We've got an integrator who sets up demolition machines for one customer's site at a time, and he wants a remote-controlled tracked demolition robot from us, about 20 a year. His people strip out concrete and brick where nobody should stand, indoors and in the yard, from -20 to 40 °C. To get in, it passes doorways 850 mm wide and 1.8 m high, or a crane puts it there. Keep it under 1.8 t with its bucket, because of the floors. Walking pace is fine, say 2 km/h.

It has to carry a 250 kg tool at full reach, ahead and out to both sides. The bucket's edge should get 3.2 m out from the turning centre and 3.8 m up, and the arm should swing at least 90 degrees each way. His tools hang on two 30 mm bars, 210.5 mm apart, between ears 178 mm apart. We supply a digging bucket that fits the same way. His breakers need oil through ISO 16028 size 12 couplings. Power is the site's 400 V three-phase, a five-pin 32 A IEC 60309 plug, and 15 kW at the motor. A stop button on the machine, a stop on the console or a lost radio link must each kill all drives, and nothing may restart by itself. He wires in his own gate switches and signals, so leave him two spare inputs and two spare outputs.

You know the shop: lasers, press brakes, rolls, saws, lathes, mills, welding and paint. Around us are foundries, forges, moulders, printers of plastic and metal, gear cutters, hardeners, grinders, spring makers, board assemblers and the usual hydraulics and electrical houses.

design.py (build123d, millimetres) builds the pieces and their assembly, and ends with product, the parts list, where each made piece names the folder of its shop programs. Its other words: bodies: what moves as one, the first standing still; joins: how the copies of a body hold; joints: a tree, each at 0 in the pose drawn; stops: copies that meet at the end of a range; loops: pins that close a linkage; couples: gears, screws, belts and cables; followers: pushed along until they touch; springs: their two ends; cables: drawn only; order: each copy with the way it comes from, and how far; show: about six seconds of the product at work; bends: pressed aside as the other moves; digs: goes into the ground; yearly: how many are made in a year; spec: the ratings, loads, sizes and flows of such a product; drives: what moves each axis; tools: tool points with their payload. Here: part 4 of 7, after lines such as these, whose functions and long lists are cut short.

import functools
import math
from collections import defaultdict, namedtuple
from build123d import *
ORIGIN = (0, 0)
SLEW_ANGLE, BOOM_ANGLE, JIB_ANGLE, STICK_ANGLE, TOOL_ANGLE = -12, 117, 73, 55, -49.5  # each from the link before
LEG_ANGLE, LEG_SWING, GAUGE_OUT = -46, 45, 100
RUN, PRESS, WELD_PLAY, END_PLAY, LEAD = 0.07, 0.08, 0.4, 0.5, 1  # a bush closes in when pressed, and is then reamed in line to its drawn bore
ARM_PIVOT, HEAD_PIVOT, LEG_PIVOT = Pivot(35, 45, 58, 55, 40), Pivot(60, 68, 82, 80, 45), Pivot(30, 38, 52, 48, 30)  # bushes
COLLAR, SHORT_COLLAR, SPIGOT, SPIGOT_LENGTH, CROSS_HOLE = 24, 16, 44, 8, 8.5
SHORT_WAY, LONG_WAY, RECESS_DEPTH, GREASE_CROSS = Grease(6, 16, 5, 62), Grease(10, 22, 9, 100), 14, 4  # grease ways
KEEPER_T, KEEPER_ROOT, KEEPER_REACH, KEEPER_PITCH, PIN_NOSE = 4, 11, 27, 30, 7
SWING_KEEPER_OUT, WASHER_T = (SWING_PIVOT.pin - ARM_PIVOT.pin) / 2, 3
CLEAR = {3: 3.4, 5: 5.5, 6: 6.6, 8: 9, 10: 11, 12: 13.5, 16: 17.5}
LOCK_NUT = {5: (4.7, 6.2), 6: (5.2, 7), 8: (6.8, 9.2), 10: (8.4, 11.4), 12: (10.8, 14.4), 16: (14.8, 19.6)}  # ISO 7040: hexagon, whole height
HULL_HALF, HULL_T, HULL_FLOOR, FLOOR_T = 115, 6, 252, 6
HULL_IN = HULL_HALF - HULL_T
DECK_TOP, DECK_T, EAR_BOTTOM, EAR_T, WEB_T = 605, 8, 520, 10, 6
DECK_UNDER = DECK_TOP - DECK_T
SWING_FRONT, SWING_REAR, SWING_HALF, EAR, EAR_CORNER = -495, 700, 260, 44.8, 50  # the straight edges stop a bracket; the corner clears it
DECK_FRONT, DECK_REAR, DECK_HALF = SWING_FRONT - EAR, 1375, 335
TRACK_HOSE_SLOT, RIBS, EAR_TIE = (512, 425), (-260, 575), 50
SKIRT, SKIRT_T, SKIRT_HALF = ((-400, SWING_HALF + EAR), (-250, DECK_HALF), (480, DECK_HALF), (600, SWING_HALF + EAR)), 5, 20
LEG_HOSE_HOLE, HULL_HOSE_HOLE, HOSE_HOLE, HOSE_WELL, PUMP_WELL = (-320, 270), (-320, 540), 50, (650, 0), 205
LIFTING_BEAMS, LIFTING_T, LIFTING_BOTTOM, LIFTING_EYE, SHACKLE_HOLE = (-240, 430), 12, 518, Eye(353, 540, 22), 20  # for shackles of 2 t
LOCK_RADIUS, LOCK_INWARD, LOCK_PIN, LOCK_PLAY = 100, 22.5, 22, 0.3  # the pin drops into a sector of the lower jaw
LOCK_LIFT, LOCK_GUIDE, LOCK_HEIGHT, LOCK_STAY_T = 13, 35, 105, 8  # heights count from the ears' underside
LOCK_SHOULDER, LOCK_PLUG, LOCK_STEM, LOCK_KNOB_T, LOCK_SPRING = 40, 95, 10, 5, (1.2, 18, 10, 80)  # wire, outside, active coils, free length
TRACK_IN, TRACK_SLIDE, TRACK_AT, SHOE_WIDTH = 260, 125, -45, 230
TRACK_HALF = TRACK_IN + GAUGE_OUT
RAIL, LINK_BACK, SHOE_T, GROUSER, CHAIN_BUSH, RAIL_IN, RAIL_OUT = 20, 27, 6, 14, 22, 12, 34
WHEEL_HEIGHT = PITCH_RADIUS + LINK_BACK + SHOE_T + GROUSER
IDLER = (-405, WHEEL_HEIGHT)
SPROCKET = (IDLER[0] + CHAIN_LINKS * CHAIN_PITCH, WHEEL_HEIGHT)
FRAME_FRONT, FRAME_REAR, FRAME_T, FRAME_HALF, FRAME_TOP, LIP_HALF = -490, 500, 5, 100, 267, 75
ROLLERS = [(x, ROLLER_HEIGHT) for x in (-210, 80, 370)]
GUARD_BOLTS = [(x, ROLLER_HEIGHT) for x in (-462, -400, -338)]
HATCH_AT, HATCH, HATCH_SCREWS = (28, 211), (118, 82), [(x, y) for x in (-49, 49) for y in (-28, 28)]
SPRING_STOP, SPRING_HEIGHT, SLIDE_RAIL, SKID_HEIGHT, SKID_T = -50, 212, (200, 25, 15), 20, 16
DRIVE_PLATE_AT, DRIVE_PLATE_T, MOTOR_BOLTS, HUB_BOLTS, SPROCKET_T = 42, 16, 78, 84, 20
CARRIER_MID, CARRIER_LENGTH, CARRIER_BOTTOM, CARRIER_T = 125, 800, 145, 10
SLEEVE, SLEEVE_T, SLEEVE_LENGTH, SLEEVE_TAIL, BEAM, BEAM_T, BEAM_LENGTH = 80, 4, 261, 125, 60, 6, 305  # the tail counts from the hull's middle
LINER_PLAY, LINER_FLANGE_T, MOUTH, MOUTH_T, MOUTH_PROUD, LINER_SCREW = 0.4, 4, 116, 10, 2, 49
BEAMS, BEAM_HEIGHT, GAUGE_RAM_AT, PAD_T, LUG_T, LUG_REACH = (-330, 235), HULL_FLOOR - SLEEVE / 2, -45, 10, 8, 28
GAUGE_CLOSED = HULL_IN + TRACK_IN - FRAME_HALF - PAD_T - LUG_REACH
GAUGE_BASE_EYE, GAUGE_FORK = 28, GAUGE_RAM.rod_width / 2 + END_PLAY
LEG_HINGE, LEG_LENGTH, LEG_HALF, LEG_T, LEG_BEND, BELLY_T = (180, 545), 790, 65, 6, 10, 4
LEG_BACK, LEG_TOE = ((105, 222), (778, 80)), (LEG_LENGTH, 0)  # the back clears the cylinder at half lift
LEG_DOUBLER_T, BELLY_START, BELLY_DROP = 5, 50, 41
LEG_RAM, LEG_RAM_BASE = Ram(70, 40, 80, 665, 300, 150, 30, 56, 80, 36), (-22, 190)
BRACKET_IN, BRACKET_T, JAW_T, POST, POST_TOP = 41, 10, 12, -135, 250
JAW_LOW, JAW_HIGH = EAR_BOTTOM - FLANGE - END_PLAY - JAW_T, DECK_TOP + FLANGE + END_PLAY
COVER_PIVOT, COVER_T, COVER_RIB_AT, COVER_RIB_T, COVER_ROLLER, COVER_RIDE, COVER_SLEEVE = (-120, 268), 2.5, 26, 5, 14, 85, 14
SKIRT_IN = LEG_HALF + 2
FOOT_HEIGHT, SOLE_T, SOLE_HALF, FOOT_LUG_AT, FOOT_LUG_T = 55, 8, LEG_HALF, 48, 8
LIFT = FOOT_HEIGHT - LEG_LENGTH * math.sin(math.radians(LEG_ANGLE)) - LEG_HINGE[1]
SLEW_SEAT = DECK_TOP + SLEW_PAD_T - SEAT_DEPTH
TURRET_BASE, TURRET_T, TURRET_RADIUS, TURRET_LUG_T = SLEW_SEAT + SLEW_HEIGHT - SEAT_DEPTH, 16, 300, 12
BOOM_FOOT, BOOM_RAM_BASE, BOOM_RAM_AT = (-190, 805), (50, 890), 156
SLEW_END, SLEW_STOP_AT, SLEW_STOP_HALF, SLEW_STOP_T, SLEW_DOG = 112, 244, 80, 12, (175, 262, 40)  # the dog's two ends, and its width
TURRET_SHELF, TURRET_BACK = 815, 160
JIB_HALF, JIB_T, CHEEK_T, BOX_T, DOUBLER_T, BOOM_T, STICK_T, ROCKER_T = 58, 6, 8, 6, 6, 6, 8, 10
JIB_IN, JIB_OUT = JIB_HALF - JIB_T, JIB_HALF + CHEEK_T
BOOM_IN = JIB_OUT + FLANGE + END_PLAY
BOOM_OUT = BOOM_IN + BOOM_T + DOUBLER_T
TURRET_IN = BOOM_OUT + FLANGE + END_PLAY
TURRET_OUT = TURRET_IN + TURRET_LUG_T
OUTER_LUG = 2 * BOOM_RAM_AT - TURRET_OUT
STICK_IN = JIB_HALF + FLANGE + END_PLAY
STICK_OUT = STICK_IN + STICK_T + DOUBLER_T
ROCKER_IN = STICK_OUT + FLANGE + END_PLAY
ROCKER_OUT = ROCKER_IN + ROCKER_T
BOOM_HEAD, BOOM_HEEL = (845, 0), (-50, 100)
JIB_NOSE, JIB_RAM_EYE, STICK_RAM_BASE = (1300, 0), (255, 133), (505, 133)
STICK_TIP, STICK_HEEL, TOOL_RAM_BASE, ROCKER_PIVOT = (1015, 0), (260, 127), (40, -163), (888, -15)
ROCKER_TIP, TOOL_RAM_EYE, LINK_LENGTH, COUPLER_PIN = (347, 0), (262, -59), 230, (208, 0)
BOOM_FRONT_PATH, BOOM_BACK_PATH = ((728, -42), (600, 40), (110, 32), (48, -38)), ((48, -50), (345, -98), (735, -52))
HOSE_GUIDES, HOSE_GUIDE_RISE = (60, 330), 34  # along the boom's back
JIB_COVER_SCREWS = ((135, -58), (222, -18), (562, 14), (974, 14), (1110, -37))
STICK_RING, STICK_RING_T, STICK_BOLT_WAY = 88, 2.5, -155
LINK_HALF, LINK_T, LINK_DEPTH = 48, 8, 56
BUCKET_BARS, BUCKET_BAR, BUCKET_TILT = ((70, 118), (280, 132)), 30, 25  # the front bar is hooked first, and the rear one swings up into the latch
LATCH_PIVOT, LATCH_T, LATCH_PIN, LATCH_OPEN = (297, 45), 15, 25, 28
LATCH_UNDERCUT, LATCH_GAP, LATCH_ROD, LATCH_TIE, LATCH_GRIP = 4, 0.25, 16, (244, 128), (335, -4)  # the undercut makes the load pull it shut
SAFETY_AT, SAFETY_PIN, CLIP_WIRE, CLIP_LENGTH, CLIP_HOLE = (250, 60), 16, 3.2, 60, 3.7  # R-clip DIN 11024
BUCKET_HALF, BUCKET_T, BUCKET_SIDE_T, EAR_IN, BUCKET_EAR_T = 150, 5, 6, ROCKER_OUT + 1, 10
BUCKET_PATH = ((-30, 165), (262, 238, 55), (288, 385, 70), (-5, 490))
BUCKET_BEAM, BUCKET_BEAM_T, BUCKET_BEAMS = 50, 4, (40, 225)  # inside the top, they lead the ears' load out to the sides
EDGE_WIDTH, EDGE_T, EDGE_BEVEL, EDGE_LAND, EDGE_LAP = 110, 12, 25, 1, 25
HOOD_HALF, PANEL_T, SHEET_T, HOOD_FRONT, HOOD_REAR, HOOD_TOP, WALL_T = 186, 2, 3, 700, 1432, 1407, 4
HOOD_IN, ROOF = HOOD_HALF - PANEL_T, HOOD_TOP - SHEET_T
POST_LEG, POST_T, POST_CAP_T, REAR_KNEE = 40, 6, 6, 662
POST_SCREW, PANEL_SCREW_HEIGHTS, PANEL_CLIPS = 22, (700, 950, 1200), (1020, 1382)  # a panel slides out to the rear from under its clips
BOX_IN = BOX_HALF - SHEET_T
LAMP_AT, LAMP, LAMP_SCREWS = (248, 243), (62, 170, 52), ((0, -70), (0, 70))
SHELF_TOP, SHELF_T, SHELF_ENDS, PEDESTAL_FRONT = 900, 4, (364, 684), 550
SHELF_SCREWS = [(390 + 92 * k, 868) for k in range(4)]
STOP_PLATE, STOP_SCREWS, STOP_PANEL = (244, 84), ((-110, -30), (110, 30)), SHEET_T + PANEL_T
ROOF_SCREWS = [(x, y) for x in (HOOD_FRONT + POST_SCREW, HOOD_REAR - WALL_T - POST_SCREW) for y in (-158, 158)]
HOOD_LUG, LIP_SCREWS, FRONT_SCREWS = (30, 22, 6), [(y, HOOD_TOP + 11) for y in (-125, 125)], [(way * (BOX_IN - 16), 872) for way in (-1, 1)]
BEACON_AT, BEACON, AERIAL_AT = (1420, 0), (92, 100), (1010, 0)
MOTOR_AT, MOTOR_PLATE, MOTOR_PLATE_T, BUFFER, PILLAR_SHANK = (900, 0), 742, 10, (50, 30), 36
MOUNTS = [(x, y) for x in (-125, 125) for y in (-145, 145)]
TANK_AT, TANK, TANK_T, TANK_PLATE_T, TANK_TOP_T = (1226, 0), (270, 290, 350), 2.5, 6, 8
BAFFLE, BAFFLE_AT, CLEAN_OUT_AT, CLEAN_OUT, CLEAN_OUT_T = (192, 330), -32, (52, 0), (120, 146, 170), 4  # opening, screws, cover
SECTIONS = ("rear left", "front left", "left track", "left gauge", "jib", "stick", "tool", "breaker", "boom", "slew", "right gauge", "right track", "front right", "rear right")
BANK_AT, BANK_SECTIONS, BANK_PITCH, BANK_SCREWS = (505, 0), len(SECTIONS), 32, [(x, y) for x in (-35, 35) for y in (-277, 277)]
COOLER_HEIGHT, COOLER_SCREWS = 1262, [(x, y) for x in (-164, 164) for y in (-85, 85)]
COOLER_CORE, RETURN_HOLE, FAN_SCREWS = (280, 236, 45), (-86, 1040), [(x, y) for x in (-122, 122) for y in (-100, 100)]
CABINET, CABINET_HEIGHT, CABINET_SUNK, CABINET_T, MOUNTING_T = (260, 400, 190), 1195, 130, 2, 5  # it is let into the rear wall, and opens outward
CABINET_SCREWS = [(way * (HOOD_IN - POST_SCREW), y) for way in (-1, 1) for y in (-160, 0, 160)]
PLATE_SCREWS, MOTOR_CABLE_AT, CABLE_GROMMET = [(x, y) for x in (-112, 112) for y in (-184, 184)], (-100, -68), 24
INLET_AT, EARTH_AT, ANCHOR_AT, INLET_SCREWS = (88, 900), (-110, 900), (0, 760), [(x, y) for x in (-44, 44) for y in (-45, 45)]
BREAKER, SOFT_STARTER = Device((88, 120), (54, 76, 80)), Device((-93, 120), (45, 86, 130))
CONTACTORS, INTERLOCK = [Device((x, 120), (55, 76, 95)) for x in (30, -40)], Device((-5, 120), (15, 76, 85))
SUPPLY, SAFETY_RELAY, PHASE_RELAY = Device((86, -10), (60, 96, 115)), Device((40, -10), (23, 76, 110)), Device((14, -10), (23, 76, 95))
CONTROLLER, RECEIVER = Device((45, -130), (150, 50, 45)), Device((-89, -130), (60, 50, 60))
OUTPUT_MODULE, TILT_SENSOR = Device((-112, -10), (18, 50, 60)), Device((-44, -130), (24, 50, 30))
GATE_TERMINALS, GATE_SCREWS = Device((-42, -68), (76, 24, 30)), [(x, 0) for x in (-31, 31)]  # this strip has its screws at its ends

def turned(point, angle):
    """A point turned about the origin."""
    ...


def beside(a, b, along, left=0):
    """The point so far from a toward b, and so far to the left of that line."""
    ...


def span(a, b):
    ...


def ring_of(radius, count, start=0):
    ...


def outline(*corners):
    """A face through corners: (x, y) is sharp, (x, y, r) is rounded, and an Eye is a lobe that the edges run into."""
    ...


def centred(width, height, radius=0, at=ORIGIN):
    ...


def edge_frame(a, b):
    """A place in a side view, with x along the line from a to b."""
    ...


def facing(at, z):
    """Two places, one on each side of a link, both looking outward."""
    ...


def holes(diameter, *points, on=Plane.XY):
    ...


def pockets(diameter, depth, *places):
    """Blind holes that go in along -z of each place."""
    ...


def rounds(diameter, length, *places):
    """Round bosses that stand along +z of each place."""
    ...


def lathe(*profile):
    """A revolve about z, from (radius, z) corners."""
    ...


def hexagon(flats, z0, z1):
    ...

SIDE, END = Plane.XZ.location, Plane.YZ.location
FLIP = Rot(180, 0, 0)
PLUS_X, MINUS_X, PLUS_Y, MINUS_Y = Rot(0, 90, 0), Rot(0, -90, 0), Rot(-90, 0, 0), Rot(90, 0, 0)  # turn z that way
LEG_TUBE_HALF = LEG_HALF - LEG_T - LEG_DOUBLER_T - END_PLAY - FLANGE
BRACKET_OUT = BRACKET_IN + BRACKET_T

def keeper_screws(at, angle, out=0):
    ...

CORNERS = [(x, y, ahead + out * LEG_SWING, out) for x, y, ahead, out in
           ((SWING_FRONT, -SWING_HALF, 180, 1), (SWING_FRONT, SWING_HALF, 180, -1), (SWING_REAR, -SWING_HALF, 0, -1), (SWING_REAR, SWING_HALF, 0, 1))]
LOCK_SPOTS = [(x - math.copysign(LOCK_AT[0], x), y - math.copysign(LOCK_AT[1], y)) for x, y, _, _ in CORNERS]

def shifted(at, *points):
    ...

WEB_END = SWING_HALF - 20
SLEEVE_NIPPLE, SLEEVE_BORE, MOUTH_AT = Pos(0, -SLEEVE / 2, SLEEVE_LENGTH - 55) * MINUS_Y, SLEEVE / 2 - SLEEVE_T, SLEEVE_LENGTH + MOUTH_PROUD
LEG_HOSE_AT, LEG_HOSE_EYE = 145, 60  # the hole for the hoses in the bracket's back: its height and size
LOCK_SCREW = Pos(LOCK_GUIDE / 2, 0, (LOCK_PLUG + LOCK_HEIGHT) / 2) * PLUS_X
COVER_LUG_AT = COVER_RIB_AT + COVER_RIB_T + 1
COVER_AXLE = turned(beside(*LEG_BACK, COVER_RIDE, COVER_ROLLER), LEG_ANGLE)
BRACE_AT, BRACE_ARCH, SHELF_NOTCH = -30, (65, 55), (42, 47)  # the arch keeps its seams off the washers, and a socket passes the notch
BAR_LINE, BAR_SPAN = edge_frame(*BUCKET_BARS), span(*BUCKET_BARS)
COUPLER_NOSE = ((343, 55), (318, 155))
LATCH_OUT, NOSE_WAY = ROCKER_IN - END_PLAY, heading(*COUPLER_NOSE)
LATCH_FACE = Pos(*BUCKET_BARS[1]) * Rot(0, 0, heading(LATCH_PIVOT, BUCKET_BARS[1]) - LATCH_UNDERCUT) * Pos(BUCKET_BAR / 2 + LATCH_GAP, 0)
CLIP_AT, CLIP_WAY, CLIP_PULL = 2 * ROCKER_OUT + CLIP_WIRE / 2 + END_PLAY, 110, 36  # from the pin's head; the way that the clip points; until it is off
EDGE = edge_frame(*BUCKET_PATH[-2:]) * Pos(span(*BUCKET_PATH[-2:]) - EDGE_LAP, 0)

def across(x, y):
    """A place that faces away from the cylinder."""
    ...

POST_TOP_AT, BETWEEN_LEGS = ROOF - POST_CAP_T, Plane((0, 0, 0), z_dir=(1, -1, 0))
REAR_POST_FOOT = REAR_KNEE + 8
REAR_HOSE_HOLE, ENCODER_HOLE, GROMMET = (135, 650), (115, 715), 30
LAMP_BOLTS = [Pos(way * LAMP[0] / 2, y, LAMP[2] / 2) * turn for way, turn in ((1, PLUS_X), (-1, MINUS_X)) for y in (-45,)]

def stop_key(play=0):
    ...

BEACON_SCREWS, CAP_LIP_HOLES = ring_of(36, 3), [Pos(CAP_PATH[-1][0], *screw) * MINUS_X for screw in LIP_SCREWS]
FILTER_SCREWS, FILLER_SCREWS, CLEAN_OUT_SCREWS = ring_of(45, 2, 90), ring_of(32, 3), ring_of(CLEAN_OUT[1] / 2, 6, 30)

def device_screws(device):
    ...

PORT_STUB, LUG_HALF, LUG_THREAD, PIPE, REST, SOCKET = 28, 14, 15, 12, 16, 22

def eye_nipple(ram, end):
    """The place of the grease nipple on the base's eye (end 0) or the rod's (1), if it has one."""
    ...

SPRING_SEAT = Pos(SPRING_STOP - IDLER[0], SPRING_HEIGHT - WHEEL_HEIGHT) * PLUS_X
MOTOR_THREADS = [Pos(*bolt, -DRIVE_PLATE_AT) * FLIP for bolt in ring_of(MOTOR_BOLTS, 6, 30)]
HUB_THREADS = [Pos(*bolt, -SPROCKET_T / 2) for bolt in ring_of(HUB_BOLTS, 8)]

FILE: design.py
def make_filler_breather():
    with BuildPart() as filler:
        lathe((0, -70), (22, -70), (22, 0), (40, 0), (40, 4), (20, 4), (20, 28), (26, 28), (26, 52), (0, 56))
        holes(CLEAR[5], *FILLER_SCREWS)
    return filler.part


def make_clean_out_cover():
    with BuildPart() as cover:
        rounds(CLEAN_OUT[2], CLEAN_OUT_T, Location())
        holes(CLEAR[6], *CLEAN_OUT_SCREWS)
    return cover.part


LEVEL_HEAD = 34


def make_level_switch():
    with BuildPart() as switch:
        lathe((0, -170), (4, -170), (4, -10), (6, -10), (6, 0), (8, 0), (8, LEVEL_HEAD), (0, LEVEL_HEAD))
        hexagon(19, 0, 8)
    return switch.part


def make_drain_plug():
    with BuildPart() as plug:
        lathe((0, -9), (6, -9), (6, 0), (10, 0), (10, 3), (0, 3))
        hexagon(15, 3, 10)
    return plug.part


BANK_HALF, BANK_HEIGHT, BANK_DEEP = BANK_SECTIONS * BANK_PITCH / 2, 130, 55


def section_at(k):
    return (k - (BANK_SECTIONS - 1) / 2) * BANK_PITCH


BANK_PORTS = [Pos(BANK_DEEP - 3, way * (BANK_HALF + 20), z) * PLUS_X for way, z in ((-1, 40), (1, 85), (-1, 95))]  # pump, tank, load signal
BOOM_GAUGES, SENSOR_LENGTH = [Pos(-BANK_DEEP, section_at(SECTIONS.index("boom")), z) * MINUS_X for z in (40, 85)], 42  # one for each side of the pistons


def make_valve_bank():
    sections = [section_at(k) for k in range(BANK_SECTIONS)]
    with BuildPart() as bank:
        extrude(centred(2 * BANK_DEEP - 10, 2 * BANK_SCREWS[1][1] + 24), 10)
        extrude(centred(2 * BANK_DEEP - 6, 2 * BANK_HALF + 80), BANK_HEIGHT - 4)
        extrude([centred(2 * BANK_DEEP, BANK_PITCH - 2, 0, (0, y)) for y in sections], BANK_HEIGHT)
        rounds(30, 55, *[Pos(BANK_DEEP, y, z) * PLUS_X for y in sections for z in (40, 85)])  # proportional solenoids
        rounds(20, 14, *[Pos(x, y, BANK_HEIGHT) for y in sections for x in (-22, 22)])
        rounds(32, 18, *BANK_PORTS)
        holes(CLEAR[8], *BANK_SCREWS)
        pockets(10, 12, *BOOM_GAUGES)
    return bank.part


def make_pressure_sensor():
    with BuildPart() as sensor:
        lathe((0, -9), (5, -9), (5, 0), (9, 0), (9, 30), (6, 32), (6, SENSOR_LENGTH), (0, SENSOR_LENGTH))
        hexagon(19, 0, 8)
    return sensor.part


COOLER_PORTS = [Pos(x, -COOLER_CORE[1] / 2, 22) * MINUS_Y for x in (-70, 70, -28)]  # in, out, and the second inlet
FAN_THREADS = [Pos(*screw, COOLER_CORE[2]) for screw in FAN_SCREWS]


def make_oil_cooler():
    width, height, depth = COOLER_CORE
    with BuildPart() as cooler:
        extrude(centred(2 * COOLER_SCREWS[2][0] + 24, height - 30), SHEET_T)
        extrude(centred(width, height, 4), depth)
        extrude([centred(width - 70, 6, 0, (0, 12 * k)) for k in range(-8, 9)], depth, mode=Mode.SUBTRACT)
        rounds(34, 16, *COOLER_PORTS)
        holes(CLEAR[6], *COOLER_SCREWS)
        pockets(6, 12, *FAN_THREADS)
    return cooler.part


def make_cooler_fan():
    with BuildPart() as fan:
        extrude(centred(COOLER_CORE[0] - 12, COOLER_CORE[1] - 12, 8), SHEET_T)  # shroud
        holes(200, ORIGIN)
        holes(CLEAR[6], *FAN_SCREWS)
        lathe((100, 0), (108, 0), (108, 42), (100, 42))
        rounds(76, 42, Location())
        extrude([Pos(0, 0, 10) * Rot(0, 0, 360 * k / 7) * outline((30, -10), (101, -22), (101, 12), (30, 10)) for k in range(7)], 4)
    return fan.part


# ================================================================ Bought: electrics
PLATE_THREADS = [Pos(*screw, 14) for screw in PLATE_SCREWS]
PANEL_FACE, LID_DEPTH, INLET_GLAND = PLATE_THREADS[0].position.Z + MOUNTING_T, 14, Pos(0, 55, 30) * PLUS_Y
MAINS_GLAND, MOTOR_CABLE_GLAND = Pos(INLET_AT[0], -CABINET[1] / 2, CABINET_SUNK + INLET_GLAND.position.Z) * MINUS_Y, Pos(*MOTOR_CABLE_AT) * FLIP
LOOM_GLANDS = [Pos(28 * k, CABINET[1] / 2, 40) * PLUS_Y for k in range(-4, 3)]
SITE_GLAND = Pos(-30, -CABINET[1] / 2, MAINS_GLAND.position.Z) * MINUS_Y  # outside the rear wall, for the integrator's own cable


def make_cabinet_box():
    width, height, depth = CABINET
    with BuildPart() as box:
        extrude(centred(width, height, 6), depth)
        extrude(Pos(0, 0, CABINET_SUNK) * centred(2 * HOOD_IN - 20, height + 14, 6), SHEET_T)
        extrude(Pos(0, 0, CABINET_T) * centred(width - 2 * CABINET_T, height - 2 * CABINET_T, 4), depth, mode=Mode.SUBTRACT)
        rounds(14, 13, *[place * Pos(0, 0, -13) for place in PLATE_THREADS])
        rounds(32, 10, MAINS_GLAND, MOTOR_CABLE_GLAND, SITE_GLAND)
        rounds(24, 6, *LOOM_GLANDS)
        holes(CLEAR[6], *CABINET_SCREWS)
        pockets(6, 10, *PLATE_THREADS)
        pockets(20, 14, MAINS_GLAND * Pos(0, 0, 11), MOTOR_CABLE_GLAND * Pos(0, 0, 11))
        pockets(16, 10, *[gland * Pos(0, 0, 7) for gland in LOOM_GLANDS])
        pockets(20, 8, SITE_GLAND * Pos(0, 0, -3) * FLIP)  # its plug stays in until the cable comes
    return box.part


def make_cabinet_lid():
    with BuildPart() as lid:
        extrude(centred(*CABINET[:2], 6), LID_DEPTH)
        extrude(centred(CABINET[0] - 2 * CABINET_T, CABINET[1] - 2 * CABINET_T, 4), LID_DEPTH - CABINET_T, mode=Mode.SUBTRACT)
        holes(22.3, BREAKER.at)
    return lid.part


def make_main_switch():
    with BuildPart() as handle:  # on the lid, with its shaft into the breaker
        extrude(centred(48, 48, 5), 8)
        extrude(centred(12, 44, 5), 26)
        rounds(22, 10, FLIP)
        rounds(6, CABINET[2] + LID_DEPTH - PANEL_FACE - BREAKER.size[2], FLIP)
    return handle.part


def panel_device(device):
    width, height, depth = device.size
    with BuildPart() as unit:
        extrude(centred(width, height + 28, 2), 5)
        extrude(centred(width, height), depth * 0.7)
        extrude(centred(width, height * 0.55), depth)
        holes(CLEAR[5], *device_screws(device))
    return unit.part


def make_motor_breaker():
    return panel_device(BREAKER)


def make_contactor():
    return panel_device(CONTACTORS[0])


def make_contactor_interlock():
    return panel_device(INTERLOCK)


def make_phase_relay():
    return panel_device(PHASE_RELAY)


def make_output_module():
    return panel_device(OUTPUT_MODULE)


def make_tilt_sensor():
    return panel_device(TILT_SENSOR)


def make_soft_starter():
    return panel_device(SOFT_STARTER)


def make_radio_receiver():
    return panel_device(RECEIVER)


def make_safety_relay():
    return panel_device(SAFETY_RELAY)


def make_power_supply():
    return panel_device(SUPPLY)


def make_controller():
    return panel_device(CONTROLLER)


def make_gate_terminals():
    width, height, depth = GATE_TERMINALS.size
    with BuildPart() as strip:
        extrude(centred(width, height, 2), 5)
        extrude(centred(width - 28, height), depth)
        holes(CLEAR[5], *GATE_SCREWS)
    return strip.part

def make_power_inlet():
    with BuildPart() as inlet:  # IEC 60309, 32 A, five pins, with its terminals in a closed housing
        extrude(centred(100, 110, 6), 6)
        extrude(centred(76, 110, 6), 60)
        lathe((0, 60), (34, 60), (34, 120), (29, 120), (29, 70), (0, 70))
        rounds(6, 40, *[Pos(*pin, 70) for pin in ring_of(15, 5)])
        rounds(32, 12, INLET_GLAND)
        holes(CLEAR[5], *INLET_SCREWS)
    return inlet.part


def make_cable_anchor():
    with BuildPart() as eye:  # the trailing cable's stocking hooks into it
        lathe((0, -17), (5, -17), (5, 0), (12.5, 0), (12.5, 3), (7, 9), (0, 9))
        with Locations(Pos(0, 0, 22.5) * PLUS_X):
            Torus(17.5, 4.9)
    return eye.part


LAMP_THREADS = [Pos(*screw) * FLIP for screw in LAMP_SCREWS]


def make_lamp_body():
    with BuildPart() as lamp:
        extrude(centred(*LAMP[:2], 4), LAMP[2] - 4)
        pockets(6, 12, *LAMP_THREADS)
        pockets(8, LUG_THREAD, *LAMP_BOLTS)
    return lamp.part


def make_lamp_lens():
    with BuildPart() as lens:
        extrude(centred(*LAMP[:2], 4), 4)
        with Locations((0, 0, 4)), GridLocations(28, 27, 2, 6):
            Cone(12, 6, 3, align=(Align.CENTER, Align.CENTER, Align.MIN))
    return lens.part


BEACON_FOOT, BEACON_THREADS = 24, [Pos(*screw) * FLIP for screw in BEACON_SCREWS]


def make_beacon_base():
    radius, top = BEACON[0] / 2 + 6, BEACON[1]
    with BuildPart() as base:  # with its wire cage
        lathe((0, 0), (BEACON[0] / 2 + 12, 0), (BEACON[0] / 2 + 12, 5), (BEACON[0] / 2 - 4, 8), (BEACON[0] / 2 - 4, BEACON_FOOT), (0, BEACON_FOOT))
        pockets(6, 12, *BEACON_THREADS)
        extrude([Pos(0, 0, 4) * Rot(0, 0, 60 * k) * centred(2.4, 2.4, 0, (radius, 0)) for k in range(6)], top - 4.5)
        for z in (45, 72, top - 3):
            lathe((radius - 1.5, z), (radius + 1.5, z), (radius + 1.5, z + 3), (radius - 1.5, z + 3))
        extrude([Pos(0, 0, top - 2.7) * Rot(0, 0, 60 * k) * centred(2 * radius, 2) for k in range(3)], 2.4)
    return base.part


def make_beacon_lens():
    with BuildPart() as lens:
        lathe((0, BEACON_FOOT), (BEACON[0] / 2 - 4, BEACON_FOOT), (BEACON[0] / 2 - 6, BEACON[1] - 9, 12), (0, BEACON[1] - 9))
    return lens.part


def make_stop_button():
    with BuildPart() as button:  # for a 22.3 hole
        lathe((0, -13), (11, -13), (11, 0), (30, 0), (30, 1), (14.75, 1), (14.75, 11), (9, 11), (9, 20), (20, 20, 1), (20, 39, 9), (0, 39))
        extrude(stop_key(0.1), 0.2 - STOP_PANEL)
    return button.part


def make_stop_contacts():
    with BuildPart() as contacts:
        extrude(Pos(0, 0, -STOP_PANEL) * centred(30, 38, 2), -44)
        pockets(22, 13 - STOP_PANEL, Pos(0, 0, -STOP_PANEL))
    return contacts.part


def make_aerial():
    with BuildPart() as aerial:
        lathe((0, -18), (6, -18), (6, 0), (14, 0), (12, 8), (6, 10), (5, 32), (0, 32))
    return aerial.part


# ================================================================ Where the links stand
def meeting(a, to_a, b, to_b):
    """The point at these distances from a and b, right of the line from a to b."""
    along = (to_a ** 2 - to_b ** 2 + span(a, b) ** 2) / (2 * span(a, b))
    return beside(a, b, along, -math.sqrt(to_a ** 2 - along ** 2))


def seen(frame, at, other):
    """A point of one side view, in another that is parallel to it."""
    point = (other.inverse() * frame * Pos(*at)).position
    return point.X, point.Y


def between(frame, at, other, to):
    """The place of a cylinder or link from a pin in one frame to a pin in another, and its length."""
    end = seen(other, to, frame)
    return frame * edge_frame(at, end), span(at, end)


CHASSIS = Pos(0, 0, LIFT)
PROFILE = CHASSIS * SIDE
TURRET = CHASSIS * Rot(0, 0, SLEW_ANGLE)
ARM = TURRET * SIDE
BOOM = ARM * Pos(*BOOM_FOOT) * Rot(0, 0, BOOM_ANGLE)
JIB = BOOM * Pos(*BOOM_HEAD) * Rot(0, 0, JIB_ANGLE)
STICK = JIB * Pos(*JIB_NOSE) * Rot(0, 0, STICK_ANGLE)
TOOL = STICK * Pos(*STICK_TIP) * Rot(0, 0, TOOL_ANGLE)
ROCKER = STICK * edge_frame(ROCKER_PIVOT, meeting(ROCKER_PIVOT, ROCKER_TIP[0], seen(TOOL, COUPLER_PIN, STICK), LINK_LENGTH))
LINK, _ = between(ROCKER, ROCKER_TIP, TOOL, COUPLER_PIN)
BOOM_CYLINDER, BOOM_OPEN = between(ARM, BOOM_RAM_BASE, BOOM, BOOM_HEAD)
JIB_CYLINDER, JIB_OPEN = between(BOOM, BOOM_HEEL, JIB, JIB_RAM_EYE)
STICK_CYLINDER, STICK_OPEN = between(JIB, STICK_RAM_BASE, STICK, STICK_HEEL)
TOOL_CYLINDER, TOOL_OPEN = between(STICK, TOOL_RAM_BASE, ROCKER, TOOL_RAM_EYE)
POWER = CHASSIS * Pos(*MOTOR_AT, MOTOR_PLATE + MOTOR_PLATE_T)
SLEW = CHASSIS * Pos(0, 0, SLEW_SEAT)
TANK_PLACE = CHASSIS * Pos(*TANK_AT, DECK_TOP)
TANK_LID = TANK_PLATE_T + TANK[2] + TANK_TOP_T
BANK = CHASSIS * Pos(*BANK_AT, SHELF_TOP)
COOLER = CHASSIS * Location(Plane((HOOD_FRONT, 0, COOLER_HEIGHT), x_dir=(0, -1, 0), z_dir=(-1, 0, 0)))
CUBICLE = CHASSIS * Pos(HOOD_REAR - CABINET_SUNK, 0, CABINET_HEIGHT) * END
INLET = CHASSIS * Pos(HOOD_REAR, *INLET_AT) * END
EARTH = CHASSIS * Pos(HOOD_REAR - WALL_T, *EARTH_AT) * PLUS_X * Rot(0, 0, 180)
EARTH_LUG = Pos(0, 0, LOCK_NUT[6][0])
HANDS = (("left", 1), ("right", -1))
LEG_NAMES = ("front left", "front right", "rear left", "rear right")
SWINGS = [CHASSIS * Pos(x, y) * Rot(0, 0, way) for x, y, way, _ in CORNERS]
BRACKETS = [swing * Pos(LEG_HINGE[0], 0, LEG_HINGE[1]) * SIDE for swing in SWINGS]
LOCKS = [CHASSIS * Pos(*at, EAR_BOTTOM) * Rot(0, 0, math.copysign(90, at[1])) for at in LOCK_SPOTS]
LEGS = [bracket * Rot(0, 0, LEG_ANGLE) for bracket in BRACKETS]
LEG_CYLINDERS = [between(bracket, LEG_RAM_BASE, leg, LEG_TOE)[0] for bracket, leg in zip(BRACKETS, LEGS)]
LOAD_PINS = [Pos(*LEG_RAM_BASE) * Rot(0, 0, 170) * facing(ORIGIN, BRACKET_OUT)[out < 0] for _, _, _, out in CORNERS]  # on a bracket, with the head toward the hull
LEG_OPEN = span(LEG_RAM_BASE, turned(LEG_TOE, LEG_ANGLE))
TRACKS = {name: PROFILE * Pos(TRACK_AT, 0, hand * TRACK_HALF) for name, hand in HANDS}
UNDERSIDES = {name: CHASSIS * Pos(TRACK_AT + CARRIER_MID, 0) * Rot(0, 0, 90 - 90 * hand) for name, hand in HANDS}  # the right gear is the left, turned round
GAUGES = {name: under * Pos(GAUGE_RAM_AT, HULL_IN, BEAM_HEIGHT) * Rot(0, 0, -90) for name, under in UNDERSIDES.items()}
SLEEVES = [under * Pos(x, SLEEVE_TAIL, BEAM_HEIGHT) * SIDE for under in UNDERSIDES.values() for x in BEAMS]


# ================================================================ Build sheet: each copy's place, body, way in and joins
PLACES, BODIES, JOINS, ORDER = defaultdict(list), defaultdict(list, frame=[]), [], []
X, Y, Z = Vector(1, 0, 0), Vector(0, 1, 0), Vector(0, 0, 1)
HERE = Location()
PANEL_SCREW, GUARD_SCREW, TANK_BOLT, ROLLER_BOLT = (f"{name} with thread lock" for name in ("Panel screw", "Guard screw", "Tank bolt", "Roller bolt"))
# Every other screw that goes into a tapped hole or a weld nut is set with medium thread lock too; the slew ring's and the travel drives' bolts are of class 10.9.


def spot(frame, *at):
    return [round(v, 4) for v in (frame * Pos(*at)).position]


def aim(frame, way=Z):
    return [round(v, 6) for v in (frame * Pos(way)).position - frame.position]


def listed(things):
    return list(things) if isinstance(things, (list, tuple)) else [things]


def either_way(hand, thickness):
    """A flat plate as drawn (hand 1), or turned over in its place (-1)."""
    return HERE if hand > 0 else Pos(0, 0, thickness) * FLIP


class Bench:
    """A place where pieces are put together, step by step."""

    def __init__(self, name, body, frame):
        self.name, self.steps = name, []
        self.on(body, frame)

    def on(self, body, frame):
        self.body, self.frame = body, frame
        return self

    def copy(self, piece, place=HERE, body=None):
        PLACES[piece].append(self.frame * place)
        name = f"{piece}-{len(PLACES[piece])}"
        BODIES[body or self.body].append(name)
        return name

    def step(self, names, way=Z, travel=400, **more):
        """A list of ways is a path: whole moves, from the piece's place outward."""
        how = {"path": [aim(self.frame, move) for move in way]} if isinstance(way, list) else {"from": aim(self.frame, way), "travel": travel}
        self.steps.append({"put": listed(names), **how, **more})

    def put(self, piece, place=HERE, way=None, travel=400, **joins):
        """One copy, which comes along its own z unless a way is given."""
        name = self.copy(piece, place)
        self.step(name, Vector(aim(place)) if way is None else way, travel)
        JOINS.extend([name, other, kind] for kind, others in joins.items() for other in listed(others))
        return name

    def pair(self, piece, inner, thickness, place=HERE, **joins):
        """A plate on each side of the link; each join is a pair too."""
        return [self.put(piece, Pos(0, 0, z) * place, way, **{kind: others[k] for kind, others in joins.items()})
                for k, (z, way) in enumerate(((inner, Z), (-inner - thickness, -Z)))]

    def screws(self, piece, places, travel=60):
        """Screws or nuts, each along its own z; those that come from one side share a step."""
        sides = defaultdict(list)
        for place in places:
            sides[tuple(aim(place))].append(self.copy(piece, place))
        for way, names in sides.items():
            self.step(names, Vector(way), travel)

    def take(self, other, way=Z, travel=600, **more):
        ORDER.append({"group": other.name, "steps": other.steps})
        self.step("@" + other.name, way, travel, **more)

    def collars(self, plates, fork, *pins, piece="Pin collar"):
        for at, angle in pins:
            for place, plate in zip(facing(at, fork), plates):
                self.put(piece, Pos(*at) * Rot(0, 0, angle) * Pos(-at[0], -at[1]) * place, weld=plate)

    def weld_nuts(self, plates, inside, *screws, piece="Weld nut", travel=30):
        for screw in screws:
            for place, plate in zip(facing(screw, inside), plates):
                self.put(piece, place * FLIP, travel=travel, weld=plate)

    def bushes(self, tube, at, half, piece="Arm bush"):
        for place in facing(at, half):
            self.put(piece, place, press=tube)

    def cross_bolt(self, at, angle, z, pivot=ARM_PIVOT, then=None):
        head = Pos(*at, z) * Rot(0, 0, angle) * PLUS_X
        self.screws("Cross bolt" if pivot is ARM_PIVOT else "Long cross bolt", [head * Pos(0, 0, pivot.tube / 2)], 100)
        nut = head * Pos(0, 0, -pivot.tube / 2) * FLIP
        self.put("Lock nut M8", nut, then and [Vector(aim(nut, 20 * Z)), *then], 25)

    def pin(self, piece, at, angle, fork):
        self.put(piece, Pos(*at) * Rot(0, 0, angle))
        for z in (fork + COLLAR / 2, -fork - COLLAR / 2):
            self.cross_bolt(at, angle, z)

    def greased(self, piece, place, way=None, nipple="Grease nipple"):
        self.put(piece, place, way)
        self.screws(nipple, [place * Pos(0, 0, -RECESS_DEPTH)], 25)

    def kept(self, piece, face, length, angle, aside=(), out=0):
        """A leg pin, whose keeper lies on the face that this place stands on. Under an overhang, both come in from the side."""
        self.greased(piece, face * Pos(0, 0, -length) * FLIP, [Vector(aim(face, 140 * Z)), *aside] if aside else Vector(aim(face)))
        self.keeper(face, angle, aside, out)

    def keeper(self, face, angle, aside=(), out=0):
        keeper = face * Rot(0, 0, angle) * Pos(out, 0)
        self.put("Pin keeper", keeper, [Vector(aim(keeper, 7 * X)), Vector(aim(face, 60 * Z)), *aside])
        self.screws(PANEL_SCREW, [keeper * Pos(*screw, KEEPER_T) for screw in keeper_screws(ORIGIN, 0)])

    def ram(self, name, body, frame, length, way, **more):
        """Barrel and rod go in as one."""
        self.on(body + " barrel", frame)
        self.step([self.copy(name + " barrel"), self.copy(name + " rod", Pos(length, 0), body + " rod")], way, **more)


def box_link(bench, side, inner, thickness, *strips):
    """Two side plates with the strips between them; gives the left and the right plate."""
    right = bench.put(side, Pos(0, 0, -inner - thickness))
    inside = [bench.put(strip, weld=right) for strip in strips]
    return [bench.put(side, Pos(0, 0, inner), weld=inside), right]


def weld_hull():
    hull = Bench("hull", "frame", PROFILE)
    right = hull.put("Hull side", Pos(0, 0, -HULL_HALF))
    floor = hull.put("Hull floor", weld=right)
    hull.on("frame", CHASSIS)
    ribs = [hull.put("Hull rib", Pos(x, 0) * END, Z, weld=[right, floor]) for x in RIBS]
    left = hull.put("Hull side", SIDE * Pos(0, 0, HULL_IN), weld=[floor, *ribs])
    sides, tops = {-1: left, 1: right}, [left, right]
    beam = hull.put("Front beam", Pos(DECK_FRONT, 0) * END, -X, weld=[left, right])
    ears, stays = [], []
    for x, y, way, out in CORNERS:
        hand = round(y / SWING_HALF)
        ears.append(hull.put("Ear plate", Pos(x, y, EAR_BOTTOM) * Rot(0, 0, 90 + 90 * hand), -Z, weld=[sides[hand]] + [beam] * (x < 0)))
        for edge in (x + EAR - WEB_T, x - EAR)[:1 + (x > 0)]:
            tops.append(hull.put("Ear web", Pos(edge, min(hand * HULL_HALF, hand * WEB_END)) * END, Z, weld=[sides[hand], ears[-1]]))
        corner = Pos(x, y, EAR_BOTTOM) * Rot(0, 0, way - out * LEG_SWING + 180)
        stays.append(hull.put("Lock stay", corner * either_way(out, LOCK_STAY_T), -Z, weld=[sides[hand], tops[-1]]))
    ties = [hull.put("Ear tie", Pos(x, 0, EAR_BOTTOM), weld=[left, right]) for x in (DECK_FRONT + WEB_T + EAR_TIE, SWING_REAR + EAR)]
    tops.append(hull.put("Rear beam", Pos(SWING_REAR + EAR - WEB_T, 0) * END, Z, weld=[left, right, ties[1]]))
    bearers = [hull.put("Lifting beam", Pos(x, 0) * END, Z, weld=[left, right]) for x in LIFTING_BEAMS]
    skirts = [hull.put("Deck skirt", Pos(0, 0, DECK_UNDER - SKIRT_HALF) * turn, Z, weld=bearers) for turn in (HERE, FLIP)]
    deck = hull.put("Deck", Pos(0, 0, DECK_UNDER), weld=[beam, *tops, *bearers, *skirts])
    tubes = [hull.put("Swing tube", Pos(x, y, (DECK_TOP + EAR_BOTTOM) / 2), weld=[deck, ear]) for (x, y, _, _), ear in zip(CORNERS, ears)]
    for lock, stay in zip(LOCKS, stays):
        hull.put("Lock guide", CHASSIS.inverse() * lock, weld=[deck, stay])
    hull.put("Slew pad", Pos(0, 0, DECK_TOP), weld=deck)
    hull.put("Slew stop", Pos(SLEW_STOP_AT, 0) * END, Z, weld=deck)
    sleeves = []
    for k, frame in enumerate(SLEEVES, 1):
        guide = Bench(f"sleeve {k}", "frame", frame)
        sleeves.append(guide.put("Beam sleeve"))
        guide.put("Sleeve sole", Pos(0, -SLEEVE / 2, SLEEVE_TAIL - HULL_IN) * MINUS_Y, weld=sleeves[-1])
        guide.put("Sleeve collar", Pos(0, 0, MOUTH_AT - MOUTH_T), weld=sleeves[-1])
        hull.on("frame", frame).take(guide, -Y)
        JOINS.extend([sleeves[-1], side, "weld"] for side in (left, right))
    for (name, hand), plate in zip(HANDS, (left, right)):
        carrier = hull.on("frame", UNDERSIDES[name]).put("Carrier plate", SIDE * Pos(0, 0, HULL_IN), -Z, weld=[plate, *sleeves])
        for z in (GAUGE_FORK, -GAUGE_FORK - LUG_T):
            hull.put("Gauge base lug", Pos(-GAUGE_RAM_AT, -HULL_IN - CARRIER_T, BEAM_HEIGHT + z) * Rot(0, 0, 180), -Y, weld=carrier)
    hull.on("frame", CHASSIS)
    for mount in shifted(MOTOR_AT, *MOUNTS):
        hull.put("Motor pillar", Pos(*mount, DECK_TOP), weld=deck)
    wall = hull.put("Rear wall", weld=deck)
    posts = [hull.put("Front post left", Pos(HOOD_FRONT, -HOOD_IN, DECK_TOP), weld=deck),
             hull.put("Front post right", Pos(HOOD_FRONT, HOOD_IN, DECK_TOP) * Rot(0, 0, -90), weld=deck)]
    posts += [hull.put(f"Rear post {name}", Pos(HOOD_REAR - WALL_T, -hand * HOOD_IN, REAR_POST_FOOT) * Rot(0, 0, 135 - 45 * hand), weld=wall) for name, hand in HANDS]
    hull.put("Bulkhead", Pos(HOOD_FRONT + POST_T, 0) * END, Z, 900, weld=[deck, *posts[:2]])
    for screw, angle in zip(ROOF_SCREWS, posts):
        hull.put("Post cap", Pos(*screw, POST_TOP_AT), weld=angle)
    pedestal = hull.put("Pedestal", weld=[deck, *posts[:2]])
    shelf = hull.put("Valve shelf", weld=pedestal)
    for screw in FRONT_SCREWS:
        hull.put("Hood lug", Pos(SHELF_ENDS[0] - HOOD_LUG[2], *screw) * END, -X, 100, weld=shelf)
    for screw in shifted(BANK_AT, *BANK_SCREWS):
        hull.put("Large weld nut", Pos(*screw, SHELF_TOP - SHELF_T) * FLIP, travel=30, weld=shelf)
    for (name, hand), angle in zip(HANDS, posts):
        for z in PANEL_CLIPS:
            hull.put("Panel clip", Pos(HOOD_FRONT, -hand * (HOOD_HALF + END_PLAY), z) * (FLIP if hand > 0 else HERE), -X, 100, weld=angle)
    hull.on("frame", PROFILE).weld_nuts([shelf] * 2, BOX_IN - SHELF_T, *SHELF_SCREWS)
    hull.on("frame", CHASSIS).put("Rubber grommet", Pos(PEDESTAL_FRONT, *ENCODER_HOLE) * PLUS_X, -X, 30, snap=pedestal)
    for hand, side in sides.items():
        hull.put("Pedestal grommet", Pos(PEDESTAL_FRONT + WALL_T, hand * REAR_HOSE_HOLE[0], REAR_HOSE_HOLE[1]) * MINUS_X, travel=30, snap=pedestal)
        hull.put("Deck grommet", Pos(LEG_HOSE_HOLE[0], hand * LEG_HOSE_HOLE[1], DECK_UNDER), travel=30, snap=deck)
        hull.put("Hull grommet", SIDE * facing(HULL_HOSE_HOLE, HULL_IN)[hand > 0], travel=30, snap=side)
    for (x, y, _, _), tube in zip(CORNERS, tubes):
        for place in facing(ORIGIN, (DECK_TOP - EAR_BOTTOM) / 2):
            hull.put("Swing bush", Pos(x, y, (DECK_TOP + EAR_BOTTOM) / 2) * place, travel=60, press=tube)
    return hull


def build_track(main, name, hand):
    body, frame, under = f"{name} track", TRACKS[name], UNDERSIDES[name]
    outward = HERE if hand > 0 else FLIP
    track, halves = Bench(body, body, frame), []
    for piece, way in (("Track side left", 1), ("Track side right", -1)):
        half = Bench(f"{body} {piece}", body, frame)
        halves.append(half.put(piece))
        half.put("Idler rail", Pos(IDLER[0] - 65, WHEEL_HEIGHT - way * SLIDE_RAIL[2] / 2, way * (FRAME_HALF - FRAME_T)) * (PLUS_Y if way > 0 else MINUS_Y), -way * Z, weld=halves[-1])
        track.take(half, way * Z)
    JOINS.append([*halves, "weld"])
    track.weld_nuts(halves, LIP_HALF - FRAME_T, *GUARD_BOLTS, piece="Large weld nut")
    track.put("Spring stop", Pos(SPRING_STOP, 0) * END, X, 700, weld=halves)
    end = track.put("Track end plate", Pos(FRAME_REAR, 0) * END, X, weld=halves)
    for half, way in zip(halves, (1, -1)):
        track.put("Chain skid", Pos(0, FRAME_TOP, (way * (RAIL_IN + RAIL_OUT) - SKID_T) / 2), Y, weld=half)
    track.put("Drive plate", Pos(*SPROCKET, -DRIVE_PLATE_AT - DRIVE_PLATE_T if hand > 0 else DRIVE_PLATE_AT), X, weld=end)
    inner = Pos(0, FRAME_HALF + PAD_T - TRACK_HALF)
    track.on(body, under)
    pad = track.put("Beam pad", inner * SIDE, Y, weld=halves[hand > 0])
    for x in BEAMS:
        track.put("Track beam", inner * Pos(x, -PAD_T, BEAM_HEIGHT) * PLUS_Y, weld=pad)
    for z in (GAUGE_FORK, -GAUGE_FORK - LUG_T):
        track.put("Gauge lug", inner * Pos(GAUGE_RAM_AT, 0, BEAM_HEIGHT + z), Y, weld=pad)
    track.on(body, frame)
    for k, roller in enumerate(ROLLERS, 1):
        track.step([track.copy("Roller shaft", Pos(*roller)), track.copy("Roller wheel", Pos(*roller), f"{name} roller {k}")], -Y)
    track.screws(ROLLER_BOLT, [place for roller in ROLLERS for place in facing(roller, LIP_HALF)])
    idler = Pos(*IDLER)
    track.step([track.copy("Idler yoke", idler), track.copy("Track tensioner", idler * SPRING_SEAT), track.copy("Idler wheel", idler, f"{name} idler")], -X, 700)
    track.put("Lock nut M16", idler * SPRING_SEAT * Pos(0, 0, PAD_T), [40 * X, 200 * hand * Z])
    drive = Pos(*SPROCKET) * outward
    track.step([track.copy("Travel motor", drive), track.copy("Travel hub", drive, f"{name} sprocket")], hand * Z)
    track.screws("Bolt M10", [drive * place * Pos(0, 0, DRIVE_PLATE_T) for place in MOTOR_THREADS])
    track.on(f"{name} sprocket", frame).put("Sprocket", drive * Pos(0, 0, -SPROCKET_T / 2))
    track.screws("Sprocket bolt", [drive * place * Pos(0, 0, SPROCKET_T) for place in HUB_THREADS], 150)
    track.on(body, frame).steps.append({"put": [track.copy("Track chain")], "in_place": "wound"})
    track.pair("Idler guard", LIP_HALF, WEB_T)
    track.screws("Bolt M8", [place for bolt in GUARD_BOLTS for place in facing(bolt, LIP_HALF + WEB_T)])
    hatch = Pos(*HATCH_AT) * outward * Pos(0, 0, FRAME_HALF)
    track.put("Track hatch", hatch)
    track.screws("Device screw", [hatch * Pos(*screw, WALL_T) for screw in HATCH_SCREWS])
    main.on(body, under).take(track, -Y)
    bolt = Pos(GAUGE_CLOSED + GAUGE_OUT, 0)
    main.on(body, GAUGES[name]).put("Gauge bolt", bolt * Pos(0, 0, GAUGE_FORK + LUG_T), [220 * Z, 450 * X])
    main.screws("Lock nut M12", [bolt * Pos(0, 0, -GAUGE_FORK - LUG_T) * FLIP])


def build_leg(main, k):
    name, swing, frame, leg_frame, cylinder = LEG_NAMES[k], SWINGS[k], BRACKETS[k], LEGS[k], LEG_CYLINDERS[k]
    outer = HERE if CORNERS[k][3] < 0 else FLIP  # the keepers lie away from the hull
    hand = -CORNERS[k][3]
    bracket = Bench(f"{name} bracket", f"{name} bracket", swing)
    low = bracket.put("Lower jaw", Pos(0, 0, JAW_LOW) * either_way(-hand, JAW_T))
    back = bracket.on(bracket.body, frame).put("Bracket back", Pos(POST, 0) * END, Y, weld=low)
    sides = bracket.pair("Bracket side", BRACKET_IN, BRACKET_T, weld=[[low, back]] * 2)
    tube = bracket.put("Leg tube", weld=sides)
    bracket.pair("Cover lug", COVER_LUG_AT, WEB_T, weld=[back] * 2)
    bracket.on(bracket.body, swing).put("Upper jaw", Pos(0, 0, JAW_HIGH), -X, weld=back)
    bracket.on(bracket.body, frame).bushes(tube, ORIGIN, LEG_TUBE_HALF, "Leg bush")
    bracket.put("Bracket grommet", Pos(POST + BRACKET_T, LEG_HOSE_AT) * MINUS_X, travel=30, snap=back)
    main.on(bracket.body, swing).take(bracket, X)
    main.kept("Swing pin", Pos(0, 0, JAW_HIGH + JAW_T), JAW_HIGH + JAW_T - JAW_LOW, 180, [300 * CORNERS[k][3] * Y], SWING_KEEPER_OUT)
    knob, lock = Bench(f"{name} knob", f"{name} lock", LOCKS[k] * Pos(0, 0, LOCK_HEIGHT)), Bench(f"{name} lock", f"{name} lock", LOCKS[k])
    knob.put("Lock bail", Pos(0, 0, LOCK_KNOB_T), weld=knob.put("Lock knob"))
    lock.put("Lock pin")
    lock.on("frame", LOCKS[k]).put("Lock spring", Pos(0, 0, LOCK_SHOULDER))
    lock.put("Lock plug", Pos(0, 0, LOCK_PLUG))
    lock.on(knob.body, knob.frame).take(knob)
    lock.put("Hood screw", Pos(0, 0, LOCK_KNOB_T), [18 * Z, 60 * X])
    main.take(lock, Z, 130)
    main.on("frame", LOCKS[k]).put("Plug screw", LOCK_SCREW * Pos(0, 0, 8 - (LOCK_GUIDE - LOCK_PIN + RUN) / 2), travel=20)
    ram = Bench(f"{name} cylinder", None, cylinder)
    ram.ram("Leg cylinder", f"{name} leg", cylinder, LEG_OPEN, Y)
    ram.screws("Grease nipple", eye_nipple(LEG_RAM, 0))
    main.on(ram.body, cylinder).take(ram, Y, 400)
    main.on(bracket.body, frame).put("Load pin", LOAD_PINS[k], travel=130)
    main.keeper(Pos(*LEG_RAM_BASE) * outer * Pos(0, 0, BRACKET_OUT), 215 * hand)
    leg = Bench(f"{name} leg", f"{name} leg", leg_frame)
    right = leg.put("Leg half right")
    doubler = leg.put("Leg doubler", Pos(0, 0, LEG_T - LEG_HALF), weld=right)
    belly = leg.put("Leg belly", Pos(0, -BELLY_DROP) * PLUS_Y, -Y, weld=[right, doubler])
    half = Bench(f"{name} leg half", leg.body, leg_frame)
    left = half.put("Leg half left")
    doubler = half.put("Leg doubler", Pos(0, 0, LEG_HALF - LEG_T - LEG_DOUBLER_T), -Z, weld=left)
    leg.take(half)
    JOINS.extend([[left, right, "weld"], [left, belly, "weld"], [doubler, belly, "weld"]])
    main.on(leg.body, cylinder).take(leg, X, 1000)
    main.on(leg.body, leg_frame).kept("Leg pin", outer * Pos(0, 0, LEG_HALF), 2 * LEG_HALF, 0)
    foot = Bench(f"{name} foot", f"{name} foot", leg_frame * Pos(*LEG_TOE) * Rot(0, 0, -LEG_ANGLE))
    sole = foot.put("Foot sole")
    lugs = [foot.put("Foot lug", Pos(0, 0, z), Y, weld=sole) for z in (FOOT_LUG_AT, -FOOT_LUG_AT - FOOT_LUG_T)]
    for x in (-92, 92 - WEB_T):
        foot.put("Foot web", Pos(x, 0) * END, Y, weld=[sole, *lugs])
    main.on(leg.body, foot.frame).take(foot, -Y, 200)
    main.on(leg.body, leg_frame).kept("Leg pin", Pos(*LEG_TOE) * outer * Pos(0, 0, LEG_HALF), 2 * LEG_HALF, 150 * hand)
    cover = Bench(f"{name} cover", f"{name} cover", frame)
    strip = cover.put("Leg cover")
    cover.pair("Cover rib", COVER_RIB_AT, COVER_RIB_T, weld=[strip] * 2)
    if k < 2:
        cover.pair("Cover skirt", SKIRT_IN, COVER_T, weld=[strip] * 2)
    cover.put("Cover spacer", Pos(*COVER_AXLE), X, 100)
    rib = COVER_RIB_AT + COVER_RIB_T
    for place in facing(COVER_AXLE, rib + 0.25):
        cover.put("Cover roller", place, -Y, 100)
    head, nut = facing(COVER_AXLE, rib + 14.5)
    cover.screws("Roller axle bolt", [head], 140)
    cover.screws("Lock nut M10", [nut])
    cover.on(bracket.body, frame).put("Cover sleeve", Pos(*COVER_PIVOT), travel=150)
    main.on(bracket.body, frame).take(cover, Vector(1, 0.6, 0).normalized())
    head, nut = facing(COVER_PIVOT, COVER_LUG_AT + WEB_T)
    main.screws("Cover hinge bolt", [head if hand > 0 else nut], 110)
    main.screws("Lock nut M10", [nut if hand > 0 else head], 25)

def weld_turret():
    turret = Bench("turret", "turret", TURRET)
    plate = turret.put("Turret plate", Pos(0, 0, TURRET_BASE))
    for _, hand in HANDS:
        turret.put("Slew dog", Pos(0, 0, TURRET_BASE - TURRET_T) * Rot(0, 0, hand * SLEW_END) * either_way(hand, TURRET_T), -Z, 100, weld=plate)
    inner = turret.on("turret", ARM).pair("Turret inner lug", TURRET_IN, TURRET_LUG_T, weld=[plate] * 2)
    turret.collars(inner, TURRET_OUT, (BOOM_FOOT, 90))
    for place, lug in zip(facing(ORIGIN, -TURRET_IN)[::-1], inner):
        turret.put("Pin collar", Pos(*BOOM_RAM_BASE) * Rot(0, 0, 55) * place, travel=60, weld=lug)
    turret.on("turret", TURRET).put("Turret back", Pos(TURRET_BACK, 0) * END, Z, weld=[plate, *inner])
    braces = [turret.put("Turret brace", Pos(BRACE_AT, -hand * TURRET_OUT) * END * place, Z, weld=[plate, lug])
              for (_, hand), place, lug in zip(HANDS, (Pos(0, 0, ROCKER_T) * Rot(0, 180, 0), HERE), inner)]
    outer = turret.on("turret", ARM).pair("Turret outer lug", OUTER_LUG, TURRET_LUG_T, weld=[[plate, brace] for brace in braces])
    turret.on("turret", TURRET)
    for place, *seams in zip((Pos(0, -TURRET_OUT, TURRET_SHELF + BOX_T) * FLIP, Pos(0, TURRET_OUT, TURRET_SHELF)), inner, outer, braces):
        turret.put("Turret shelf", place, Z, weld=seams)
    return turret


def weld_boom():
    boom = Bench("boom", "boom", BOOM)
    sides = box_link(boom, "Boom side", BOOM_IN, BOOM_T, "Boom front", "Boom back")
    heels = boom.pair("Boom heel plate", BOOM_IN + BOOM_T, DOUBLER_T, weld=sides)
    heads = boom.pair("Boom head plate", BOOM_IN + BOOM_T, DOUBLER_T, weld=sides)
    tube = boom.put("Boom foot tube", Rot(0, 0, 200), weld=heels)
    boom.collars(heels, BOOM_OUT, (BOOM_HEEL, 0))
    boom.collars(heads, BOOM_OUT, (BOOM_HEAD, 90), piece="Boom head boss")
    for along in HOSE_GUIDES:
        boom.put("Hose guide", edge_frame(*BOOM_BACK_PATH[1:]) * Pos(along, 0) * END, -Y, weld=sides)
    boom.bushes(tube, ORIGIN, BOOM_OUT)
    boom.screws("Grease nipple", [Rot(0, 0, 200) * Pos(ARM_PIVOT.tube / 2, 0) * PLUS_X])
    return boom


def weld_jib():
    jib = Bench("jib", "jib", JIB)
    sides = box_link(jib, "Jib side", JIB_IN, JIB_T, "Jib top", "Jib belly")
    JOINS.append(["Jib belly-1", "Jib top-1", "weld"])
    cheeks = jib.pair("Jib cheek", JIB_HALF, CHEEK_T, weld=sides)
    tail, nose = Rot(0, 0, 200), Pos(*JIB_NOSE) * Rot(0, 0, -70)
    tubes = jib.put("Jib tail tube", tail, weld=cheeks + sides), jib.put("Jib nose tube", nose, weld=sides)
    jib.collars(cheeks, JIB_OUT, (JIB_RAM_EYE, 90), (STICK_RAM_BASE, 90))
    for screw in JIB_COVER_SCREWS:
        for place, side in zip(facing(screw, JIB_HALF), sides):
            jib.put("Cover standoff", place, weld=side)
    jib.bushes(tubes[0], ORIGIN, JIB_OUT, "Head bush")
    jib.bushes(tubes[1], JIB_NOSE, JIB_HALF)
    jib.screws("Grease nipple", [tail * Pos(HEAD_PIVOT.tube / 2, 0) * PLUS_X, nose * Pos(ARM_PIVOT.tube / 2, 0) * PLUS_X])
    return jib


def weld_stick():
    stick = Bench("stick", "stick", STICK)
    sides = box_link(stick, "Stick side", STICK_IN, STICK_T, "Stick top", "Stick belly")
    heads = stick.pair("Stick head plate", STICK_IN + STICK_T, DOUBLER_T, weld=sides)
    tips = stick.pair("Stick tip plate", STICK_IN + STICK_T, DOUBLER_T, weld=sides)
    pivot = Pos(*ROCKER_PIVOT) * Rot(0, 0, 90)
    tubes = stick.put("Rocker tube", pivot, weld=tips), stick.put("Tool tube", Pos(*STICK_TIP), weld=tips)
    stick.collars(heads, STICK_OUT, (ORIGIN, STICK_BOLT_WAY), (STICK_HEEL, 0), (TOOL_RAM_BASE, 0))
    stick.pair("Stick ring", STICK_OUT, STICK_RING_T, weld=heads)
    stick.bushes(tubes[0], ROCKER_PIVOT, STICK_OUT)
    stick.bushes(tubes[1], STICK_TIP, STICK_OUT)
    stick.screws("Grease nipple", [pivot * Pos(ARM_PIVOT.tube / 2, 0) * PLUS_X])
    return stick


def weld_link():
    link = Bench("link", "link", LINK)
    right = link.put("Link side", Pos(0, 0, -LINK_HALF))
    webs = [link.put("Link web", Pos(0, y) * PLUS_Y, Z, weld=right) for y in (-LINK_DEPTH / 2, LINK_DEPTH / 2 - LINK_T)]
    left = link.put("Link side", Pos(0, 0, LINK_HALF - LINK_T), weld=webs)
    tubes = link.put("Rocker tube", Rot(0, 0, 180), -X, weld=[left, right]), link.put("Tool tube", Pos(LINK_LENGTH, 0), X, weld=[left, right])
    for tube, x in zip(tubes, (0, LINK_LENGTH)):
        link.bushes(tube, (x, 0), STICK_OUT)
    link.screws("Grease nipple", [Pos(-ARM_PIVOT.tube / 2, 0) * MINUS_X])
    return link


def weld_coupler():
    coupler = Bench("coupler", "tool", TOOL)
    right = coupler.put("Coupler side", Pos(0, 0, -ROCKER_OUT))
    ties = [coupler.put("Coupler floor", Pos(0, 66) * PLUS_Y, Z, weld=right), coupler.put("Coupler nose", edge_frame(*COUPLER_NOSE) * PLUS_Y, Z, weld=right)]
    left = coupler.put("Coupler side", Pos(0, 0, ROCKER_IN), weld=ties)
    for at in (ORIGIN, COUPLER_PIN):  # the long collar leaves room for the cross bolt's spanner
        for piece, place, side in zip(("Coupler collar", "Pin collar"), facing(ORIGIN, ROCKER_OUT), (left, right)):
            coupler.put(piece, Pos(*at) * Rot(0, 0, -90) * place, weld=side)
    return coupler


def weld_bucket():
    bucket = Bench("bucket", "tool", TOOL)
    shell = bucket.put("Bucket shell")
    beams = [bucket.put("Bucket beam", edge_frame(*BUCKET_PATH[:2]) * Pos(along, BUCKET_T + BUCKET_BEAM / 2, BUCKET_SIDE_T - BUCKET_HALF), weld=shell) for along in BUCKET_BEAMS]
    sides = bucket.pair("Bucket side", BUCKET_HALF - BUCKET_SIDE_T, BUCKET_SIDE_T, weld=[[shell, *beams]] * 2)
    bucket.put("Cutting edge", EDGE * Pos(0, -EDGE_T) * PLUS_Y, Y, weld=[shell, *sides])
    bucket.pair("Side cutter", BUCKET_HALF, LINK_T, weld=sides)
    ears = bucket.pair("Bucket ear", EAR_IN, BUCKET_EAR_T, weld=[shell] * 2)
    for bar in BUCKET_BARS:
        bucket.put("Bucket bar", Pos(*bar), weld=ears)
    return bucket


def couple_bucket():
    tool = Bench("tool", "tool", TOOL)
    tool.take(weld_coupler())
    tool.take(weld_bucket(), Vector(aim(BAR_LINE, -X)), 400, turn={"at": spot(TOOL, *BUCKET_BARS[0]), "axis": aim(TOOL), "angle": BUCKET_TILT})
    latch = Bench("latch", "latch", TOOL)
    hook = latch.put("Latch", Pos(0, 0, -LATCH_OUT))
    latch.put("Latch", Pos(0, 0, LATCH_OUT - LATCH_T), weld=[latch.put("Latch rod", Pos(*at), weld=hook) for at in (LATCH_TIE, LATCH_GRIP)])
    tool.take(latch, [Vector(aim(LATCH_FACE, 30 * Y)), -300 * Y])
    tool.put("Latch spring", Pos(*LATCH_PIVOT), [Vector(turned((-22, 0), NOSE_WAY)), -32 * X, -300 * Y])
    tool.put("Latch pin", Pos(*LATCH_PIVOT, -ROCKER_OUT) * FLIP)
    washer = Pos(*LATCH_PIVOT, ROCKER_OUT + END_PLAY)
    tool.put("Large washer", washer)
    tool.screws("Latch screw", [washer * Pos(0, 0, 2.5)])
    tool.on("safety pin", TOOL).put("Safety pin", Pos(*SAFETY_AT, -ROCKER_OUT) * Rot(0, 0, CLIP_WAY) * FLIP)
    tool.on("safety clip", TOOL).put("R clip", Pos(*SAFETY_AT, CLIP_AT - ROCKER_OUT) * Rot(0, 0, CLIP_WAY), [Vector(turned((-CLIP_PULL, 0), CLIP_WAY)), 60 * Z])  # its bent leg springs over the pin
    return tool


def fit_ram(name, ram, body, frame, length, rest):
    """A cylinder with its grease nipples, and the glide on its rest."""
    bench = Bench(f"{body} cylinder", None, frame)
    bench.ram(name, body, frame, length, Z)
    bench.put("Guard glide", across(*rest), travel=20, press=f"{name} barrel-{len(PLACES[name + ' barrel'])}")
    bench.screws("Grease nipple", eye_nipple(ram, 0))
    bench.on(body + " rod", frame * Pos(length, 0)).screws("Grease nipple", eye_nipple(ram, 1))
    return bench
